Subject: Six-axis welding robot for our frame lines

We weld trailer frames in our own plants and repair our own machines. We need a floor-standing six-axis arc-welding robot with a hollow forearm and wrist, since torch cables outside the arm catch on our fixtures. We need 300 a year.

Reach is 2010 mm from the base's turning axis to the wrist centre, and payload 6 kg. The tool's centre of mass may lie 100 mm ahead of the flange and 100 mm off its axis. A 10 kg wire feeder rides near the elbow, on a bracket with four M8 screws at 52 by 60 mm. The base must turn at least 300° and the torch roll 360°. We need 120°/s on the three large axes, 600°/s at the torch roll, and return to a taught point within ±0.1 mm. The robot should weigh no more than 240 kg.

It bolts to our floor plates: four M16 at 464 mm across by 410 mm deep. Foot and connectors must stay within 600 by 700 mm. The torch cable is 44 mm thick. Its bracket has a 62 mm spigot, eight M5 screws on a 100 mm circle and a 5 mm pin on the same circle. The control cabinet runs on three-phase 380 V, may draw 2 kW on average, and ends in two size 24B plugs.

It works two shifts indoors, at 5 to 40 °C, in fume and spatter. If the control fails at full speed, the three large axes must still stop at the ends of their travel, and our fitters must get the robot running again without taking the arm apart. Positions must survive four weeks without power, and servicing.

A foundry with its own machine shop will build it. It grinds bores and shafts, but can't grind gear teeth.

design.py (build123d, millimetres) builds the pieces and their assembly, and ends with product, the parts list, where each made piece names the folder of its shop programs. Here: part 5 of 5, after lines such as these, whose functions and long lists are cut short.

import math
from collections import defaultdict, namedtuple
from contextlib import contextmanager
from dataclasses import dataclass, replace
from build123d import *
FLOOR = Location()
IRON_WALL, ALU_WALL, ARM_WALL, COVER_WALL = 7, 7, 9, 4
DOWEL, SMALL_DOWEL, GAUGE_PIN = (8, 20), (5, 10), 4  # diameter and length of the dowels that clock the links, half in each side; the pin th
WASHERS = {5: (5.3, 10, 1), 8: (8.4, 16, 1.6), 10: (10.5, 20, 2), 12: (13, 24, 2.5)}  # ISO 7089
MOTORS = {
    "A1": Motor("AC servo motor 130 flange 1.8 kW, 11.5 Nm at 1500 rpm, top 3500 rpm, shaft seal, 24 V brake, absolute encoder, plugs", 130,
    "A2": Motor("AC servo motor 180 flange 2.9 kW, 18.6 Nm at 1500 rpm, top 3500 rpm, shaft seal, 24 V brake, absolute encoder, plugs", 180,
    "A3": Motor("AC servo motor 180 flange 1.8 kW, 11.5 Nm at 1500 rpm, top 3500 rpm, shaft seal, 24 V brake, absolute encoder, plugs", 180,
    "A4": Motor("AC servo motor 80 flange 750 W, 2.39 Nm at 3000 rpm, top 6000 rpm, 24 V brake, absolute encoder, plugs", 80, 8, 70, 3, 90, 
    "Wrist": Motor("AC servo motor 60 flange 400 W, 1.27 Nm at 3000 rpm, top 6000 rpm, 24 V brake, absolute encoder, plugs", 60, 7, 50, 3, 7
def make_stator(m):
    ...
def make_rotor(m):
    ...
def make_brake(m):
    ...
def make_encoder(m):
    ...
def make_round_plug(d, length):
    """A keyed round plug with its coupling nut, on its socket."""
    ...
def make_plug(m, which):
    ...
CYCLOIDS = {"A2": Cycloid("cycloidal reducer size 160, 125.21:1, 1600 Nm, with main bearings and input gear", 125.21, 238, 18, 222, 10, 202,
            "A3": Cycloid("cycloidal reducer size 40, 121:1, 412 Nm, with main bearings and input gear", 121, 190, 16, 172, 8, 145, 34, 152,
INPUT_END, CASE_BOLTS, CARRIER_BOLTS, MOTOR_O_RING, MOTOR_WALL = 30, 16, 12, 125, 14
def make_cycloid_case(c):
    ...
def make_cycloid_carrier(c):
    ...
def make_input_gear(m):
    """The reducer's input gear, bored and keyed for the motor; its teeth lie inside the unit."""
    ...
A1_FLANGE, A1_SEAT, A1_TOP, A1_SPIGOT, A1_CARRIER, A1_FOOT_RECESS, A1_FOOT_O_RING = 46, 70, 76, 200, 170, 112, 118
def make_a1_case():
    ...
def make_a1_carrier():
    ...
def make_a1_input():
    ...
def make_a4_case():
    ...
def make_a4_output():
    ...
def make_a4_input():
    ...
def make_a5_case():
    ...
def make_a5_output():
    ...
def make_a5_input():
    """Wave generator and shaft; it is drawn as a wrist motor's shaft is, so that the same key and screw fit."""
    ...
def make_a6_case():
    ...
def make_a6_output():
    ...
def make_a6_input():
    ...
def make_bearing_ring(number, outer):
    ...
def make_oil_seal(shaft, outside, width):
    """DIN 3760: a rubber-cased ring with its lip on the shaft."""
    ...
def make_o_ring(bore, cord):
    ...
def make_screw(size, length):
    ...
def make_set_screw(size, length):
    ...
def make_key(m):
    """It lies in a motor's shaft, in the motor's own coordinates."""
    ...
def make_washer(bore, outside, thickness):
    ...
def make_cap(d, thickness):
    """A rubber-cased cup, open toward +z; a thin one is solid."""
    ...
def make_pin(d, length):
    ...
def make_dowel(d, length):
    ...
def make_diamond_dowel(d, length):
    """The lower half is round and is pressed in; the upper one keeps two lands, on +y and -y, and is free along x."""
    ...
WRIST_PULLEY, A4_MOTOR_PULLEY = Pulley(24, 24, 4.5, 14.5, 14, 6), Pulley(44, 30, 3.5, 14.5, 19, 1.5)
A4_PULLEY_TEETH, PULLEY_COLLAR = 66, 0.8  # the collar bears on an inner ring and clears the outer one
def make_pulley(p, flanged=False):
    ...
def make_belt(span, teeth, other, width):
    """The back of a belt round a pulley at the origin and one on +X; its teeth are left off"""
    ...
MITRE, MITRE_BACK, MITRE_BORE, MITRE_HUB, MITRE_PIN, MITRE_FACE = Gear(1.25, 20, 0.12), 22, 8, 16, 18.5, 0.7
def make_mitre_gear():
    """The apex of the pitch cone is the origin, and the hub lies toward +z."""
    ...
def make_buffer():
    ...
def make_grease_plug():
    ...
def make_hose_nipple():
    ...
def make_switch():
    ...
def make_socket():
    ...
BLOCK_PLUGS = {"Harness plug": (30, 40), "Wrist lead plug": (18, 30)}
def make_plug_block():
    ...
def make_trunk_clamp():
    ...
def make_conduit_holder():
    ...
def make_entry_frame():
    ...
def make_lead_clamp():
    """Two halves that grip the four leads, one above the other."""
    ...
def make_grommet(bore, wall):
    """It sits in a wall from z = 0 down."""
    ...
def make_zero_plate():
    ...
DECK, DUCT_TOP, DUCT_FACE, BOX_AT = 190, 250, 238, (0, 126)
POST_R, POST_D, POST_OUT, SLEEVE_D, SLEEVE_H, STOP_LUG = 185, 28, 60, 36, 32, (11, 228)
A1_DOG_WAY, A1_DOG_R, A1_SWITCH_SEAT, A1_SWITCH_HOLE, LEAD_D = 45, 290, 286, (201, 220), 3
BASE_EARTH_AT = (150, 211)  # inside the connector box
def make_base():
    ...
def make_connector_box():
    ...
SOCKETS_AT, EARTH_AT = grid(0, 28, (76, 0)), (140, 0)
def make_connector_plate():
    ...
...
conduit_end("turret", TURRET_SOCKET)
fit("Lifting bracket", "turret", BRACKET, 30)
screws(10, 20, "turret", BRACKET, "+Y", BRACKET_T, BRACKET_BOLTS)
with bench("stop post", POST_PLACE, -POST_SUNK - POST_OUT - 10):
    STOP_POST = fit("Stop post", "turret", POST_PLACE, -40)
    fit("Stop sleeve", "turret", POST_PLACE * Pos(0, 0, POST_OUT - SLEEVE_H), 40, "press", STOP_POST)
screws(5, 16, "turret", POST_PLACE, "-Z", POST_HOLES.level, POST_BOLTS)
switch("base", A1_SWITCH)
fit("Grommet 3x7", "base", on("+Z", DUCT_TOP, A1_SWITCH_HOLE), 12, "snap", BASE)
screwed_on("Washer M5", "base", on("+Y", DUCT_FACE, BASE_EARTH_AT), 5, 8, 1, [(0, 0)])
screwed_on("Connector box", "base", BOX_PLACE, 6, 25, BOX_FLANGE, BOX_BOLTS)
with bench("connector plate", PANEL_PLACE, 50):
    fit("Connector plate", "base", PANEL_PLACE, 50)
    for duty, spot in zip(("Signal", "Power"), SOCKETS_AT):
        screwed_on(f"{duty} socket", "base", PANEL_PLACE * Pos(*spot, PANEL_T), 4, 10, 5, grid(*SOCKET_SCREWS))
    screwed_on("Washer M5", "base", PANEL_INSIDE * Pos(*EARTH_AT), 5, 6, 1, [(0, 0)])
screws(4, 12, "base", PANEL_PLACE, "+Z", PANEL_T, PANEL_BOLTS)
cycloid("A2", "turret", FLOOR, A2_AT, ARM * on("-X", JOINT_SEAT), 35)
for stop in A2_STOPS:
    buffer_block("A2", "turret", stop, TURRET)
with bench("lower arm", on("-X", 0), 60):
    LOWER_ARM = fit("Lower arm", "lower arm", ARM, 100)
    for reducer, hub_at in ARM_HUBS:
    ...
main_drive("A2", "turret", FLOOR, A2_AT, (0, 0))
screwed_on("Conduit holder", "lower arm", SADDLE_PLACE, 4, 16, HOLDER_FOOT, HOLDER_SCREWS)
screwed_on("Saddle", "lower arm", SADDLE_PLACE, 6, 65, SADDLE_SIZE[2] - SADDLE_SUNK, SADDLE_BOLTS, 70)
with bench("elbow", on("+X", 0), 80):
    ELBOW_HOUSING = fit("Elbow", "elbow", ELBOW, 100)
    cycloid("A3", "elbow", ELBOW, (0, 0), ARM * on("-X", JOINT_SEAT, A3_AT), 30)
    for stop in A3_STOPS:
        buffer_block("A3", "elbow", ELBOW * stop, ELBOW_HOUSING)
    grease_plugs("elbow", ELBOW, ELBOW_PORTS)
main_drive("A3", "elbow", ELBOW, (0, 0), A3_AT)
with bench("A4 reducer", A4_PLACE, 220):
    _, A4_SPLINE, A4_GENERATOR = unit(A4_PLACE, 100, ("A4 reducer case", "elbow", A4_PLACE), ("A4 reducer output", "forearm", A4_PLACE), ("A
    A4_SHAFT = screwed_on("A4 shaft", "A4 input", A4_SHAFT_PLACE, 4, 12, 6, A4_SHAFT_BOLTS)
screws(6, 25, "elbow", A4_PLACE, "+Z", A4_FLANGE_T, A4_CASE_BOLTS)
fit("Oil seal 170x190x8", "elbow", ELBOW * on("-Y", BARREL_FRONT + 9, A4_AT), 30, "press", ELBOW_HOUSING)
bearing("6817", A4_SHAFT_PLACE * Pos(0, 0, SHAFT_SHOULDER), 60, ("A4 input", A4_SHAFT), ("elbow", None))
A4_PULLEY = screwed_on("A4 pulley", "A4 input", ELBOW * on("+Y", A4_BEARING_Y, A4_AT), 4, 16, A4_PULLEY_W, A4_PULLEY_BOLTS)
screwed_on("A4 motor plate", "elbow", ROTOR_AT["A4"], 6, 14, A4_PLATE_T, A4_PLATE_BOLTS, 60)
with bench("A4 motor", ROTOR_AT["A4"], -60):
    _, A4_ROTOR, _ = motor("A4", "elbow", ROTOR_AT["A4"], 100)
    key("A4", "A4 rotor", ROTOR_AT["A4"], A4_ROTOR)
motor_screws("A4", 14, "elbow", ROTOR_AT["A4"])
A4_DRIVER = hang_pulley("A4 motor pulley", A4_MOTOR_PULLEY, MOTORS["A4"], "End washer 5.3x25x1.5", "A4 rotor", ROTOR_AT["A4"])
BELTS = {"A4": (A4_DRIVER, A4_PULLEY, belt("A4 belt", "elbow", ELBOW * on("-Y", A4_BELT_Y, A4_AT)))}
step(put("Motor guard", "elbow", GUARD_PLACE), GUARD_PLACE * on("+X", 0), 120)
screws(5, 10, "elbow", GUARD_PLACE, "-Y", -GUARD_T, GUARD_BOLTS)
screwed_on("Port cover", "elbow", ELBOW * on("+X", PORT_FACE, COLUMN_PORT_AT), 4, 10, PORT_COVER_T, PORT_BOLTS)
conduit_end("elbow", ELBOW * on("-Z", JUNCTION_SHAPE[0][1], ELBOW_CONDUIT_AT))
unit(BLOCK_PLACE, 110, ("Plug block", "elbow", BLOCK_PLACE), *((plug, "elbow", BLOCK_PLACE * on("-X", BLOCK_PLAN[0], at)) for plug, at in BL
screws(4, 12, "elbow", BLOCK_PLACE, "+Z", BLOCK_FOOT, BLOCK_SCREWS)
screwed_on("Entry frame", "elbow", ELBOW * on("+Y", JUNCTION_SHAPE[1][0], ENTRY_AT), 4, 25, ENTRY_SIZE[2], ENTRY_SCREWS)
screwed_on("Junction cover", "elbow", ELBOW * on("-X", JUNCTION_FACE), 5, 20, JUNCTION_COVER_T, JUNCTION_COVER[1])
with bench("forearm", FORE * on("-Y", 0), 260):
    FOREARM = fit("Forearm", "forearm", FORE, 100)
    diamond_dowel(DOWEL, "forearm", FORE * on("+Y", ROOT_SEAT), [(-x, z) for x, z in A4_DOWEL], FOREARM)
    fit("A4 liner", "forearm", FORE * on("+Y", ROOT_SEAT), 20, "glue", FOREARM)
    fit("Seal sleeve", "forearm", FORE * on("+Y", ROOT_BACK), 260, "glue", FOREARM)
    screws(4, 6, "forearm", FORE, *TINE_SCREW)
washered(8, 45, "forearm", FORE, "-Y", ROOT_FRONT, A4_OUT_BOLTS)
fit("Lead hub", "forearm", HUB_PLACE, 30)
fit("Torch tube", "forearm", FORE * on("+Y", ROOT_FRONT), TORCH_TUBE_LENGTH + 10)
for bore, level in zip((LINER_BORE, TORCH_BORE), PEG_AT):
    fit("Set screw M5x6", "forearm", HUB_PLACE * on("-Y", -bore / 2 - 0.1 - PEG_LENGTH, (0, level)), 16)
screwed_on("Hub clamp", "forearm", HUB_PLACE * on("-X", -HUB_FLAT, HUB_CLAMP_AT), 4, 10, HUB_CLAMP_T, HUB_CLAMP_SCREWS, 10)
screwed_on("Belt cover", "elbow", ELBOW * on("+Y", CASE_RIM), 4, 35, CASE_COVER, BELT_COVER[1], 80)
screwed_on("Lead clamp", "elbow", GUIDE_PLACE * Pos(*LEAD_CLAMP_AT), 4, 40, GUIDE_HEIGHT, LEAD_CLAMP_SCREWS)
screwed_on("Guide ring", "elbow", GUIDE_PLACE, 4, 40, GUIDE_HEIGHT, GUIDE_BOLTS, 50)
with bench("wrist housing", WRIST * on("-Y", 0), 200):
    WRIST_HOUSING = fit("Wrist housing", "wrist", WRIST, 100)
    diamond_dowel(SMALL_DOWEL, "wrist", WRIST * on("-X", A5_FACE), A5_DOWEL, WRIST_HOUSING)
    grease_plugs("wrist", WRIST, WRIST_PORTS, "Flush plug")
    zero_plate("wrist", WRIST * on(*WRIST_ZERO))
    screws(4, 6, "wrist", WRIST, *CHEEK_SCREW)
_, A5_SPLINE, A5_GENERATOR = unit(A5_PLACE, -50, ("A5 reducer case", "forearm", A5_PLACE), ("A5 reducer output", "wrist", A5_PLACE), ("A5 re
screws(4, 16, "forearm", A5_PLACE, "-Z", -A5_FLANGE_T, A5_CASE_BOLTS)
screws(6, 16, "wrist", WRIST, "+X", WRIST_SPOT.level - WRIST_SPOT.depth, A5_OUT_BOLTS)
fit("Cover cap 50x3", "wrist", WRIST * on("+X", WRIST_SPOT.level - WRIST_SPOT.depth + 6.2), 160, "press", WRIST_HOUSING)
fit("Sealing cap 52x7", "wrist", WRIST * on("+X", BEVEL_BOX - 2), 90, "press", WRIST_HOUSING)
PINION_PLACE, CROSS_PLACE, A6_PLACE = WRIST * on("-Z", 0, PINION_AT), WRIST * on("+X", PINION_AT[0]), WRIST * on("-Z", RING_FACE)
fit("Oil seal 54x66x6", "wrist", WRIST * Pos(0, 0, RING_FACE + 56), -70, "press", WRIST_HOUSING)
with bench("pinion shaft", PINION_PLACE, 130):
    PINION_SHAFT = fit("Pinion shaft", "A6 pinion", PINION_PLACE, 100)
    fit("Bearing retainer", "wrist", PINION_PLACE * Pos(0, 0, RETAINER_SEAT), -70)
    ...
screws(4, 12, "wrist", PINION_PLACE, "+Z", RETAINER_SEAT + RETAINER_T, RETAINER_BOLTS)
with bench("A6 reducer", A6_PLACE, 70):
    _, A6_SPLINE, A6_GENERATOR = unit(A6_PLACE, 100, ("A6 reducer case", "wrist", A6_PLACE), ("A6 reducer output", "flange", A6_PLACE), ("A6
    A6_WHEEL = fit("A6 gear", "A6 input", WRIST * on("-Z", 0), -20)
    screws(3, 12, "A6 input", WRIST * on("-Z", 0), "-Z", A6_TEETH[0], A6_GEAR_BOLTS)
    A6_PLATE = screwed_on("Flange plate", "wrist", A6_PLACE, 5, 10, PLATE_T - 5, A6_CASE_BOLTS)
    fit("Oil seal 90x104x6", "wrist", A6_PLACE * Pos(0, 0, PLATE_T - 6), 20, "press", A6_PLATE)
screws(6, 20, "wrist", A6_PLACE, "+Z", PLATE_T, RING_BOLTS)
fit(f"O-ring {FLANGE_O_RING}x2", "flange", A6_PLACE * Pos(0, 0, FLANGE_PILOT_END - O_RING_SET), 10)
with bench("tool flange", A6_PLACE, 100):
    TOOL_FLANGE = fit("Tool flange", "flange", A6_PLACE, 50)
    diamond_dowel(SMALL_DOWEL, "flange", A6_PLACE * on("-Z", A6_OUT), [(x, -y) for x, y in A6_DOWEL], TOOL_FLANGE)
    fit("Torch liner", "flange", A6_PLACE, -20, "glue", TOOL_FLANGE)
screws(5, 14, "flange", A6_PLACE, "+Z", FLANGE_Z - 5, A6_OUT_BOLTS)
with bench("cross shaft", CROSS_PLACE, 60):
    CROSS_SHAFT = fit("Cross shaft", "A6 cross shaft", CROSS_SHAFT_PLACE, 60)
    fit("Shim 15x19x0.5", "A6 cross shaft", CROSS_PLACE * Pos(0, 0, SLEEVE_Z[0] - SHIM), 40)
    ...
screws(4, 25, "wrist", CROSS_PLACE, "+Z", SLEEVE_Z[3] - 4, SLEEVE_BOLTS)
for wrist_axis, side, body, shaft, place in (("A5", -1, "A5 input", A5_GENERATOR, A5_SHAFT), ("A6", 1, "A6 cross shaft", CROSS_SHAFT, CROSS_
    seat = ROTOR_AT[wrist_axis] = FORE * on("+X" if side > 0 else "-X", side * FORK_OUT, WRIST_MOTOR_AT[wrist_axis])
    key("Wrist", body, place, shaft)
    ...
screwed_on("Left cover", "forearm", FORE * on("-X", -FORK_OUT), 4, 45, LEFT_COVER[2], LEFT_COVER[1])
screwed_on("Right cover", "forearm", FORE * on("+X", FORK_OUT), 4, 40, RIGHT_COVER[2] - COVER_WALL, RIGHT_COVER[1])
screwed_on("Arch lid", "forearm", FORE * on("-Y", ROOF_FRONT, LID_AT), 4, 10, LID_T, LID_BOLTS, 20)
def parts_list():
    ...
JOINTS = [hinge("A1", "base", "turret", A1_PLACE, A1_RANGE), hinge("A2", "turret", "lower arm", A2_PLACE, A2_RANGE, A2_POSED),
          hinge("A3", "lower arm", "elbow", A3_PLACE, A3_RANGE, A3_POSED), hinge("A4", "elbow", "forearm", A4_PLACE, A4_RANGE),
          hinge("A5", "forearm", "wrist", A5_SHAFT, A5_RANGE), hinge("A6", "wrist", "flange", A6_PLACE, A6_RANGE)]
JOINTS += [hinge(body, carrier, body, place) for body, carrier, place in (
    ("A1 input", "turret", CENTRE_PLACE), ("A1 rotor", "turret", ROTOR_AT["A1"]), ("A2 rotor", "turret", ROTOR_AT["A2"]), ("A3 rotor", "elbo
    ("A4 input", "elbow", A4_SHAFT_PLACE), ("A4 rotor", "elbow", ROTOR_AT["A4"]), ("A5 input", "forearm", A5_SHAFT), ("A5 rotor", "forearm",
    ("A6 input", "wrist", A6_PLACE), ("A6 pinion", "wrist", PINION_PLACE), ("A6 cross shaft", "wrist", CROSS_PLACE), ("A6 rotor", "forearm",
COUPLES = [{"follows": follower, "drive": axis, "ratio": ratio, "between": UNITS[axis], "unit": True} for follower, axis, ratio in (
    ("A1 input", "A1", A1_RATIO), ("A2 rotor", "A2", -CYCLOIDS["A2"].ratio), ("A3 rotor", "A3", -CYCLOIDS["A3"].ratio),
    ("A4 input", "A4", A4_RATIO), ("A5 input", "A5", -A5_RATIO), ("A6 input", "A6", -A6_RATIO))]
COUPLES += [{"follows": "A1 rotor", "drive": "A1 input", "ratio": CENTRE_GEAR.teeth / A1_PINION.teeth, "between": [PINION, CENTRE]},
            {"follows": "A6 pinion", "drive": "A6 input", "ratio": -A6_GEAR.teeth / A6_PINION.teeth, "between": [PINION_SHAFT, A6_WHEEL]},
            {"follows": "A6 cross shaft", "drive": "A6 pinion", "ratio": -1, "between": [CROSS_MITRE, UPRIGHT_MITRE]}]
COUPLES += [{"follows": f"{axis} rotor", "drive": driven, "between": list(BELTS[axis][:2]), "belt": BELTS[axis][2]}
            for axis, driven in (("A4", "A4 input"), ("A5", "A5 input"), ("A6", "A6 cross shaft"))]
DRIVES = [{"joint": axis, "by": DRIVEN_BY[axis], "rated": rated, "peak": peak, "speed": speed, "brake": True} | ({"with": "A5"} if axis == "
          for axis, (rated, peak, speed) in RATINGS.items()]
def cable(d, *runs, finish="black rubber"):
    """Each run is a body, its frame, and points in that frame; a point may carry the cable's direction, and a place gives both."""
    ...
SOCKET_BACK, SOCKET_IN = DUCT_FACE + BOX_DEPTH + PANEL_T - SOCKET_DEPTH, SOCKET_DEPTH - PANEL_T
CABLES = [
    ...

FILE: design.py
    cable(4, ("base", FLOOR, (-30, SOCKET_BACK, BOX_AT[1] + SOCKETS_AT[1][1] + 10, "-Y"), (20, 268, 180), (130, 254, 120), (196, 254, 130), (196, 250, 190),
              (BASE_EARTH_AT[0] + 4, DUCT_FACE + 4, BASE_EARTH_AT[1], "-X")), finish="green plastic")]

if __name__ == "__main__":
    conduit_socket = make_conduit_socket()
    stop_block_part = make_stop_block()
    buffer_block_part = make_buffer_block()
    a2_crush_tube = make_a2_crush_tube()
    a3_crush_tube = make_a3_crush_tube()
    zero_plate_part = make_zero_plate()
    hub_cover = make_hub_cover()
    wrist_pulley = make_wrist_pulley()
    wrist_motor_plate = make_wrist_motor_plate()
    oil_seal_170x190x9 = make_oil_seal(170, 190, 9)
    grease_plug = make_grease_plug()
    harness_plug = make_round_plug(*BLOCK_PLUGS["Harness plug"])
    wrist_lead_plug = make_round_plug(*BLOCK_PLUGS["Wrist lead plug"])
    shim_22x30 = make_washer(22, 30, SHIM)
    reference_switch = make_switch()
    grommet_3x9 = make_grommet(LEAD_D, ARM_WALL)
    washer_m5 = make_washer(*WASHERS[5])
    washer_m8 = make_washer(*WASHERS[8])
    washer_m10 = make_washer(*WASHERS[10])
    washer_m12 = make_washer(*WASHERS[12])
    dowel_5x10 = make_diamond_dowel(*SMALL_DOWEL)
    dowel_8x20 = make_diamond_dowel(*DOWEL)
    dowel_12x30 = make_dowel(*STOP_DOWEL)
    o_ring_125x2 = make_o_ring(MOTOR_O_RING, 2)
    flush_plug = make_set_screw(8, 8)
    hose_nipple = make_hose_nipple()
    trunk_clamp_part = make_trunk_clamp()
    cover_cap_50x3 = make_cap(CAP_D, CAP_T)
    set_screw_m5x6 = make_set_screw(PEG_D, PEG_LENGTH)
    buffer = make_buffer()
    key_8x7x36 = make_key(MOTORS["A2"])
    bearing_6200_inner_ring = make_bearing_ring("6200", outer=False)
    bearing_6200_outer_ring = make_bearing_ring("6200", outer=True)
    mitre_gear_part = make_mitre_gear()
    spring_pin = make_pin(2.5, MITRE_HUB)
    bearing_6902_inner_ring = make_bearing_ring("6902", outer=False)
    bearing_6902_outer_ring = make_bearing_ring("6902", outer=True)
    key_5x5x10 = make_key(MOTORS["Wrist"])
    end_washer_5_3x21x1_5 = make_washer(5.3, 21, 1.5)
    wrist_motor_stator = make_stator(MOTORS["Wrist"])
    wrist_motor_rotor = make_rotor(MOTORS["Wrist"])
    wrist_motor_brake = make_brake(MOTORS["Wrist"])
    wrist_motor_encoder = make_encoder(MOTORS["Wrist"])
    wrist_motor_power_plug = make_plug(MOTORS["Wrist"], 0)
    wrist_motor_pulley = make_pulley(WRIST_PULLEY, flanged=True)
    screw_m3x6 = make_screw(3, 6)
    screw_m3x12 = make_screw(3, 12)
    screw_m4x6 = make_screw(4, 6)
    screw_m4x10 = make_screw(4, 10)
    screw_m4x12 = make_screw(4, 12)
    screw_m4x16 = make_screw(4, 16)
    screw_m4x20 = make_screw(4, 20)
    screw_m4x25 = make_screw(4, 25)
    screw_m4x35 = make_screw(4, 35)
    screw_m4x40 = make_screw(4, 40)
    screw_m4x45 = make_screw(4, 45)
    screw_m5x8 = make_screw(5, 8)
    screw_m5x10 = make_screw(5, 10)
    screw_m5x12 = make_screw(5, 12)
    screw_m5x14 = make_screw(5, 14)
    screw_m5x16 = make_screw(5, 16)
    screw_m5x20 = make_screw(5, 20)
    screw_m6x14 = make_screw(6, 14)
    screw_m6x16 = make_screw(6, 16)
    screw_m6x20 = make_screw(6, 20)
    screw_m6x25 = make_screw(6, 25)
    screw_m6x65 = make_screw(6, 65)
    screw_m6x70 = make_screw(6, 70)
    screw_m8x25 = make_screw(8, 25)
    screw_m8x30 = make_screw(8, 30)
    screw_m8x45 = make_screw(8, 45)
    screw_m8x70 = make_screw(8, 70)
    screw_m10x20 = make_screw(10, 20)
    screw_m10x35 = make_screw(10, 35)
    screw_m10x40 = make_screw(10, 40)
    screw_m10x45 = make_screw(10, 45)
    screw_m12x35 = make_screw(12, 35)
    screw_m12x40 = make_screw(12, 40)
    screw_m12x45 = make_screw(12, 45)
    assembly = Compound(children=[
        PLACES["Base"][0] * make_base(),  # Base-1
        PLACES["Cable tube"][0] * make_cable_tube(),  # Cable tube-1
        PLACES["Stop post"][0] * make_stop_post(),  # Stop post-1
        PLACES["Centre gear"][0] * make_centre_gear(),  # Centre gear-1
        PLACES["Turret"][0] * make_turret(),  # Turret-1
        PLACES["A1 pinion"][0] * make_a1_pinion(),  # A1 pinion-1
        *[place * conduit_socket for place in PLACES["Conduit socket"]],  # Conduit socket
        PLACES["Lifting bracket"][0] * make_lifting_bracket(),  # Lifting bracket-1
        PLACES["Connector box"][0] * make_connector_box(),  # Connector box-1
        PLACES["Connector plate"][0] * make_connector_plate(),  # Connector plate-1
        *[place * stop_block_part for place in PLACES["Stop block"]],  # Stop block
        PLACES["Lower arm"][0] * make_lower_arm(),  # Lower arm-1
        *[place * hub_cover for place in PLACES["Hub cover"]],  # Hub cover
        PLACES["Saddle"][0] * make_saddle(),  # Saddle-1
        PLACES["Elbow"][0] * make_elbow(),  # Elbow-1
        PLACES["A4 shaft"][0] * make_a4_shaft(),  # A4 shaft-1
        PLACES["A4 pulley"][0] * make_a4_pulley(),  # A4 pulley-1
        PLACES["A4 motor plate"][0] * make_a4_motor_plate(),  # A4 motor plate-1
        PLACES["Motor guard"][0] * make_motor_guard(),  # Motor guard-1
        PLACES["Port cover"][0] * make_port_cover(),  # Port cover-1
        PLACES["Junction cover"][0] * make_junction_cover(),  # Junction cover-1
        PLACES["Forearm"][0] * make_forearm(),  # Forearm-1
        PLACES["A4 liner"][0] * make_a4_liner(),  # A4 liner-1
        PLACES["Belt cover"][0] * make_belt_cover(),  # Belt cover-1
        PLACES["Guide ring"][0] * make_guide_ring(),  # Guide ring-1
        PLACES["Wrist housing"][0] * make_wrist_housing(),  # Wrist housing-1
        PLACES["Pinion shaft"][0] * make_pinion_shaft(),  # Pinion shaft-1
        PLACES["Bearing spacer"][0] * make_bearing_spacer(),  # Bearing spacer-1
        PLACES["A6 gear"][0] * make_a6_gear(),  # A6 gear-1
        PLACES["Flange plate"][0] * make_flange_plate(),  # Flange plate-1
        PLACES["Tool flange"][0] * make_tool_flange(),  # Tool flange-1
        PLACES["Torch liner"][0] * make_torch_liner(),  # Torch liner-1
        PLACES["Pivot sleeve"][0] * make_pivot_sleeve(),  # Pivot sleeve-1
        PLACES["Cross shaft"][0] * make_cross_shaft(),  # Cross shaft-1
        *[place * wrist_pulley for place in PLACES["Wrist pulley"]],  # Wrist pulley
        *[place * wrist_motor_plate for place in PLACES["Wrist motor plate"]],  # Wrist motor plate
        PLACES["Left cover"][0] * make_left_cover(),  # Left cover-1
        PLACES["Right cover"][0] * make_right_cover(),  # Right cover-1
        PLACES["Arch lid"][0] * make_arch_lid(),  # Arch lid-1
        PLACES["Tube bush"][0] * make_tube_bush(),  # Tube bush-1
        PLACES["Inner spacer"][0] * make_inner_spacer(),  # Inner spacer-1
        PLACES["Seal sleeve"][0] * make_seal_sleeve(),  # Seal sleeve-1
        PLACES["Torch tube"][0] * make_torch_tube(),  # Torch tube-1
        PLACES["Lead hub"][0] * make_lead_hub(),  # Lead hub-1
        PLACES["Hub clamp"][0] * make_hub_clamp(),  # Hub clamp-1
        PLACES["Bearing retainer"][0] * make_bearing_retainer(),  # Bearing retainer-1
        PLACES["Pinion spacer"][0] * make_pinion_spacer(),  # Pinion spacer-1
        PLACES["Mitre collar"][0] * make_mitre_collar(),  # Mitre collar-1
        *[place * buffer_block_part for place in PLACES["Buffer block"]],  # Buffer block
        *[place * a2_crush_tube for place in PLACES["A2 crush tube"]],  # A2 crush tube
        *[place * a3_crush_tube for place in PLACES["A3 crush tube"]],  # A3 crush tube
        *[place * zero_plate_part for place in PLACES["Zero plate"]],  # Zero plate
        PLACES["O-ring 72x2"][0] * make_o_ring(72, 2),  # O-ring 72x2-1
        PLACES["Stop sleeve"][0] * make_washer(POST_D - 1, SLEEVE_D, SLEEVE_H),  # Stop sleeve-1
        PLACES["A1 reducer case"][0] * make_a1_case(),  # A1 reducer case-1
        PLACES["A1 reducer carrier"][0] * make_a1_carrier(),  # A1 reducer carrier-1
        PLACES["A1 reducer input"][0] * make_a1_input(),  # A1 reducer input-1
        *[place * oil_seal_170x190x9 for place in PLACES["Oil seal 170x190x9"]],  # Oil seal 170x190x9
        PLACES["O-ring 118x2"][0] * make_o_ring(A1_FOOT_O_RING, 2),  # O-ring 118x2-1
        PLACES["Bearing 6816 inner ring"][0] * make_bearing_ring("6816", outer=False),  # Bearing 6816 inner ring-1
        PLACES["Bearing 6816 outer ring"][0] * make_bearing_ring("6816", outer=True),  # Bearing 6816 outer ring-1
        PLACES["O-ring 200x2"][0] * make_o_ring(200, 2),  # O-ring 200x2-1
        PLACES["Oil seal 68x85x8"][0] * make_oil_seal(68, 85, 8),  # Oil seal 68x85x8-1
        *[place * grease_plug for place in PLACES["Grease plug"]],  # Grease plug
        PLACES["O-ring 110x2"][0] * make_o_ring(110, 2),  # O-ring 110x2-1
        PLACES["A1 motor stator"][0] * make_stator(MOTORS["A1"]),  # A1 motor stator-1
        PLACES["A1 motor rotor"][0] * make_rotor(MOTORS["A1"]),  # A1 motor rotor-1
        PLACES["A1 motor brake"][0] * make_brake(MOTORS["A1"]),  # A1 motor brake-1
        PLACES["A1 motor encoder"][0] * make_encoder(MOTORS["A1"]),  # A1 motor encoder-1
        PLACES["A1 motor power plug"][0] * make_plug(MOTORS["A1"], 0),  # A1 motor power plug-1
        PLACES["A1 motor encoder plug"][0] * make_plug(MOTORS["A1"], 1),  # A1 motor encoder plug-1
        PLACES["Key 6x6x32"][0] * make_key(MOTORS["A1"]),  # Key 6x6x32-1
        PLACES["End washer 6.4x30x3"][0] * make_washer(6.4, 30, 3),  # End washer 6.4x30x3-1
        PLACES["Plug block"][0] * make_plug_block(),  # Plug block-1
        *[place * harness_plug for place in PLACES["Harness plug"]],  # Harness plug
        *[place * wrist_lead_plug for place in PLACES["Wrist lead plug"]],  # Wrist lead plug
        PLACES["Lead clamp"][0] * make_lead_clamp(),  # Lead clamp-1
        *[place * reference_switch for place in PLACES["Reference switch"]],  # Reference switch
        PLACES["Grommet 3x7"][0] * make_grommet(LEAD_D, IRON_WALL),  # Grommet 3x7-1
        *[place * grommet_3x9 for place in PLACES["Grommet 3x9"]],  # Grommet 3x9
        *[place * washer_m5 for place in PLACES["Washer M5"]],  # Washer M5
        *[place * washer_m8 for place in PLACES["Washer M8"]],  # Washer M8
        *[place * washer_m10 for place in PLACES["Washer M10"]],  # Washer M10
        *[place * washer_m12 for place in PLACES["Washer M12"]],  # Washer M12
        *[place * dowel_5x10 for place in PLACES["Dowel 5x10"]],  # Dowel 5x10
        *[place * dowel_8x20 for place in PLACES["Dowel 8x20"]],  # Dowel 8x20
        *[place * dowel_12x30 for place in PLACES["Dowel 12x30"]],  # Dowel 12x30
        *[place * flush_plug for place in PLACES["Flush plug"]],  # Flush plug
        *[place * hose_nipple for place in PLACES["Hose nipple"]],  # Hose nipple
        *[place * trunk_clamp_part for place in PLACES["Trunk clamp"]],  # Trunk clamp
        PLACES["Conduit holder"][0] * make_conduit_holder(),  # Conduit holder-1
        PLACES["Entry frame"][0] * make_entry_frame(),  # Entry frame-1
        PLACES["Signal socket"][0] * make_socket(),  # Signal socket-1
        PLACES["Power socket"][0] * make_socket(),  # Power socket-1
        PLACES["O-ring 202x2"][0] * make_o_ring(202, 2),  # O-ring 202x2-1
        PLACES["A2 reducer case"][0] * make_cycloid_case(CYCLOIDS["A2"]),  # A2 reducer case-1
        PLACES["A2 reducer carrier"][0] * make_cycloid_carrier(CYCLOIDS["A2"]),  # A2 reducer carrier-1
        PLACES["A2 reducer input gear"][0] * make_input_gear(MOTORS["A2"]),  # A2 reducer input gear-1
        PLACES["O-ring 108x2"][0] * make_o_ring(CYCLOIDS["A2"].o_ring, 2),  # O-ring 108x2-1
        PLACES["O-ring 66x2"][0] * make_o_ring(CYCLOIDS["A3"].o_ring, 2),  # O-ring 66x2-1
        *[place * buffer for place in PLACES["Buffer"]],  # Buffer
        *[place * o_ring_125x2 for place in PLACES["O-ring 125x2"]],  # O-ring 125x2
        PLACES["A2 motor stator"][0] * make_stator(MOTORS["A2"]),  # A2 motor stator-1
        PLACES["A2 motor rotor"][0] * make_rotor(MOTORS["A2"]),  # A2 motor rotor-1

        PLACES["A2 motor brake"][0] * make_brake(MOTORS["A2"]),  # A2 motor brake-1
        PLACES["A2 motor encoder"][0] * make_encoder(MOTORS["A2"]),  # A2 motor encoder-1
        PLACES["A2 motor power plug"][0] * make_plug(MOTORS["A2"], 0),  # A2 motor power plug-1
        PLACES["A2 motor encoder plug"][0] * make_plug(MOTORS["A2"], 1),  # A2 motor encoder plug-1
        *[place * key_8x7x36 for place in PLACES["Key 8x7x36"]],  # Key 8x7x36
        PLACES["O-ring 145x2"][0] * make_o_ring(145, 2),  # O-ring 145x2-1
        PLACES["A3 reducer case"][0] * make_cycloid_case(CYCLOIDS["A3"]),  # A3 reducer case-1
        PLACES["A3 reducer carrier"][0] * make_cycloid_carrier(CYCLOIDS["A3"]),  # A3 reducer carrier-1
        PLACES["A3 reducer input gear"][0] * make_input_gear(MOTORS["A3"]),  # A3 reducer input gear-1
        PLACES["Oil seal 120x140x9"][0] * make_oil_seal(120, 140, 9),  # Oil seal 120x140x9-1
        PLACES["A3 motor stator"][0] * make_stator(MOTORS["A3"]),  # A3 motor stator-1
        PLACES["A3 motor rotor"][0] * make_rotor(MOTORS["A3"]),  # A3 motor rotor-1
        PLACES["A3 motor brake"][0] * make_brake(MOTORS["A3"]),  # A3 motor brake-1
        PLACES["A3 motor encoder"][0] * make_encoder(MOTORS["A3"]),  # A3 motor encoder-1
        PLACES["A3 motor power plug"][0] * make_plug(MOTORS["A3"], 0),  # A3 motor power plug-1
        PLACES["A3 motor encoder plug"][0] * make_plug(MOTORS["A3"], 1),  # A3 motor encoder plug-1
        PLACES["A4 reducer case"][0] * make_a4_case(),  # A4 reducer case-1
        PLACES["A4 reducer output"][0] * make_a4_output(),  # A4 reducer output-1
        PLACES["A4 reducer input"][0] * make_a4_input(),  # A4 reducer input-1
        PLACES["Oil seal 170x190x8"][0] * make_oil_seal(170, 190, 8),  # Oil seal 170x190x8-1
        PLACES["Bearing 6817 inner ring"][0] * make_bearing_ring("6817", outer=False),  # Bearing 6817 inner ring-1
        PLACES["Bearing 6817 outer ring"][0] * make_bearing_ring("6817", outer=True),  # Bearing 6817 outer ring-1
        PLACES["A4 motor stator"][0] * make_stator(MOTORS["A4"]),  # A4 motor stator-1
        PLACES["A4 motor rotor"][0] * make_rotor(MOTORS["A4"]),  # A4 motor rotor-1
        PLACES["A4 motor brake"][0] * make_brake(MOTORS["A4"]),  # A4 motor brake-1
        PLACES["A4 motor encoder"][0] * make_encoder(MOTORS["A4"]),  # A4 motor encoder-1
        PLACES["A4 motor power plug"][0] * make_plug(MOTORS["A4"], 0),  # A4 motor power plug-1
        PLACES["Key 6x6x14"][0] * make_key(MOTORS["A4"]),  # Key 6x6x14-1
        PLACES["A4 motor pulley"][0] * make_pulley(A4_MOTOR_PULLEY, flanged=True),  # A4 motor pulley-1
        PLACES["End washer 5.3x25x1.5"][0] * make_washer(5.3, 25, 1.5),  # End washer 5.3x25x1.5-1
        PLACES["A4 belt"][0] * make_belt(A4_MOTOR_AT[0], A4_PULLEY_TEETH, A4_MOTOR_PULLEY.teeth, A4_BELT_W),  # A4 belt-1
        PLACES["A5 reducer case"][0] * make_a5_case(),  # A5 reducer case-1
        PLACES["A5 reducer output"][0] * make_a5_output(),  # A5 reducer output-1
        PLACES["A5 reducer input"][0] * make_a5_input(),  # A5 reducer input-1
        *[place * cover_cap_50x3 for place in PLACES["Cover cap 50x3"]],  # Cover cap 50x3
        PLACES["Sealing cap 52x7"][0] * make_cap(52, 7),  # Sealing cap 52x7-1
        PLACES["Oil seal 54x66x6"][0] * make_oil_seal(54, 66, 6),  # Oil seal 54x66x6-1
        *[place * bearing_6200_inner_ring for place in PLACES["Bearing 6200 inner ring"]],  # Bearing 6200 inner ring
        *[place * bearing_6200_outer_ring for place in PLACES["Bearing 6200 outer ring"]],  # Bearing 6200 outer ring
        *[place * mitre_gear_part for place in PLACES["Mitre gear"]],  # Mitre gear
        *[place * spring_pin for place in PLACES["Spring pin"]],  # Spring pin
        *[place * set_screw_m5x6 for place in PLACES["Set screw M5x6"]],  # Set screw M5x6
        *[place * shim_22x30 for place in PLACES["Shim 22x30x0.5"]],  # Shim 22x30x0.5
        PLACES["Shim 15x19x0.5"][0] * make_washer(15.05, 19, SHIM),  # Shim 15x19x0.5-1
        PLACES["A6 reducer case"][0] * make_a6_case(),  # A6 reducer case-1
        PLACES["A6 reducer output"][0] * make_a6_output(),  # A6 reducer output-1
        PLACES["A6 reducer input"][0] * make_a6_input(),  # A6 reducer input-1
        PLACES["Oil seal 90x104x6"][0] * make_oil_seal(90, 104, 6),  # Oil seal 90x104x6-1
        PLACES["O-ring 60x2"][0] * make_o_ring(FLANGE_O_RING, 2),  # O-ring 60x2-1
        PLACES["Bearing 6814 inner ring"][0] * make_bearing_ring("6814", outer=False),  # Bearing 6814 inner ring-1
        PLACES["Bearing 6814 outer ring"][0] * make_bearing_ring("6814", outer=True),  # Bearing 6814 outer ring-1
        *[place * bearing_6902_inner_ring for place in PLACES["Bearing 6902 inner ring"]],  # Bearing 6902 inner ring
        *[place * bearing_6902_outer_ring for place in PLACES["Bearing 6902 outer ring"]],  # Bearing 6902 outer ring
        *[place * key_5x5x10 for place in PLACES["Key 5x5x10"]],  # Key 5x5x10
        *[place * end_washer_5_3x21x1_5 for place in PLACES["End washer 5.3x21x1.5"]],  # End washer 5.3x21x1.5
        *[place * wrist_motor_stator for place in PLACES["Wrist motor stator"]],  # Wrist motor stator
        *[place * wrist_motor_rotor for place in PLACES["Wrist motor rotor"]],  # Wrist motor rotor
        *[place * wrist_motor_brake for place in PLACES["Wrist motor brake"]],  # Wrist motor brake
        *[place * wrist_motor_encoder for place in PLACES["Wrist motor encoder"]],  # Wrist motor encoder
        *[place * wrist_motor_power_plug for place in PLACES["Wrist motor power plug"]],  # Wrist motor power plug
        *[place * wrist_motor_pulley for place in PLACES["Wrist motor pulley"]],  # Wrist motor pulley
        PLACES["A5 belt"][0] * make_belt(WRIST_SPAN["A5"], WRIST_PULLEY.teeth, WRIST_PULLEY.teeth, WRIST_BELT_W),  # A5 belt-1
        PLACES["A6 belt"][0] * make_belt(WRIST_SPAN["A6"], WRIST_PULLEY.teeth, WRIST_PULLEY.teeth, WRIST_BELT_W),  # A6 belt-1
        *[place * screw_m3x6 for place in PLACES["Screw M3x6"]],  # Screw M3x6
        *[place * screw_m3x12 for place in PLACES["Screw M3x12"]],  # Screw M3x12
        *[place * screw_m4x6 for place in PLACES["Screw M4x6"]],  # Screw M4x6
        *[place * screw_m4x10 for place in PLACES["Screw M4x10"]],  # Screw M4x10
        *[place * screw_m4x12 for place in PLACES["Screw M4x12"]],  # Screw M4x12
        *[place * screw_m4x16 for place in PLACES["Screw M4x16"]],  # Screw M4x16
        *[place * screw_m4x20 for place in PLACES["Screw M4x20"]],  # Screw M4x20
        *[place * screw_m4x25 for place in PLACES["Screw M4x25"]],  # Screw M4x25
        *[place * screw_m4x35 for place in PLACES["Screw M4x35"]],  # Screw M4x35
        *[place * screw_m4x40 for place in PLACES["Screw M4x40"]],  # Screw M4x40
        *[place * screw_m4x45 for place in PLACES["Screw M4x45"]],  # Screw M4x45
        PLACES["Screw M5x6"][0] * make_screw(5, 6),  # Screw M5x6-1
        *[place * screw_m5x8 for place in PLACES["Screw M5x8"]],  # Screw M5x8
        *[place * screw_m5x10 for place in PLACES["Screw M5x10"]],  # Screw M5x10
        *[place * screw_m5x12 for place in PLACES["Screw M5x12"]],  # Screw M5x12
        *[place * screw_m5x14 for place in PLACES["Screw M5x14"]],  # Screw M5x14
        *[place * screw_m5x16 for place in PLACES["Screw M5x16"]],  # Screw M5x16
        *[place * screw_m5x20 for place in PLACES["Screw M5x20"]],  # Screw M5x20
        *[place * screw_m6x14 for place in PLACES["Screw M6x14"]],  # Screw M6x14
        *[place * screw_m6x16 for place in PLACES["Screw M6x16"]],  # Screw M6x16
        *[place * screw_m6x20 for place in PLACES["Screw M6x20"]],  # Screw M6x20
        *[place * screw_m6x25 for place in PLACES["Screw M6x25"]],  # Screw M6x25
        *[place * screw_m6x65 for place in PLACES["Screw M6x65"]],  # Screw M6x65
        *[place * screw_m6x70 for place in PLACES["Screw M6x70"]],  # Screw M6x70
        *[place * screw_m8x25 for place in PLACES["Screw M8x25"]],  # Screw M8x25
        *[place * screw_m8x30 for place in PLACES["Screw M8x30"]],  # Screw M8x30
        *[place * screw_m8x45 for place in PLACES["Screw M8x45"]],  # Screw M8x45
        *[place * screw_m8x70 for place in PLACES["Screw M8x70"]],  # Screw M8x70
        *[place * screw_m10x20 for place in PLACES["Screw M10x20"]],  # Screw M10x20
        *[place * screw_m10x35 for place in PLACES["Screw M10x35"]],  # Screw M10x35
        *[place * screw_m10x40 for place in PLACES["Screw M10x40"]],  # Screw M10x40
        *[place * screw_m10x45 for place in PLACES["Screw M10x45"]],  # Screw M10x45
        *[place * screw_m12x35 for place in PLACES["Screw M12x35"]],  # Screw M12x35
        *[place * screw_m12x40 for place in PLACES["Screw M12x40"]],  # Screw M12x40
        *[place * screw_m12x45 for place in PLACES["Screw M12x45"]],  # Screw M12x45
    ])

    product = {
        "name": "Six-axis hollow-arm welding robot", "yearly": 300, "pieces": parts_list(), "bodies": dict(MEMBERS), "joins": JOINS,
        "joints": JOINTS, "couples": COUPLES, "drives": DRIVES, "cables": CABLES, "order": STEPS[0],
        "tools": [{"on": TOOL_FLANGE, "at": point(A6_PLACE, 0, 0, FLANGE_Z), "payload_kg": 6}],
        "show": [{"move": {"A1": -35, "A2": 55, "A3": -25, "A4": 0, "A5": 45, "A6": -110}, "seconds": 1.8},
                 {"move": {"A1": 25, "A2": 58, "A3": -21, "A4": 25, "A5": 40, "A6": 0}, "seconds": 2, "steady": True},
                 {"move": {"A1": 32, "A2": 38, "A3": -45, "A4": -60, "A5": 80, "A6": 120}, "seconds": 1.2},
                 {"move": {"A1": 0, "A2": 0, "A3": 0, "A4": 0, "A5": 0, "A6": 0}, "seconds": 1.5}],
        "stands": False, "mounted": [BASE],
        "tolerances": {name: {"features": [{"at": [*at, STOP_DOWEL_IN / 2], "d": STOP_DOWEL[0], "size": "H7", "position": STOP_DOWEL_ZONE} for at in spots]}
                       for name, spots in (("Stop block", STOP_DOWELS), ("Buffer block", BUFFER_DOWELS))},
        "carries": [{"on": [TOOL_FLANGE], "newtons": 60}],
        # Volts and watts are those of the cabinet, which is left out; the arm itself gets 200 V from the drives
        "spec": {"grams": 240000, "volts": 380, "watts": 2000, "mates": [[TOOL_FLANGE, "PCD 100"]]}}
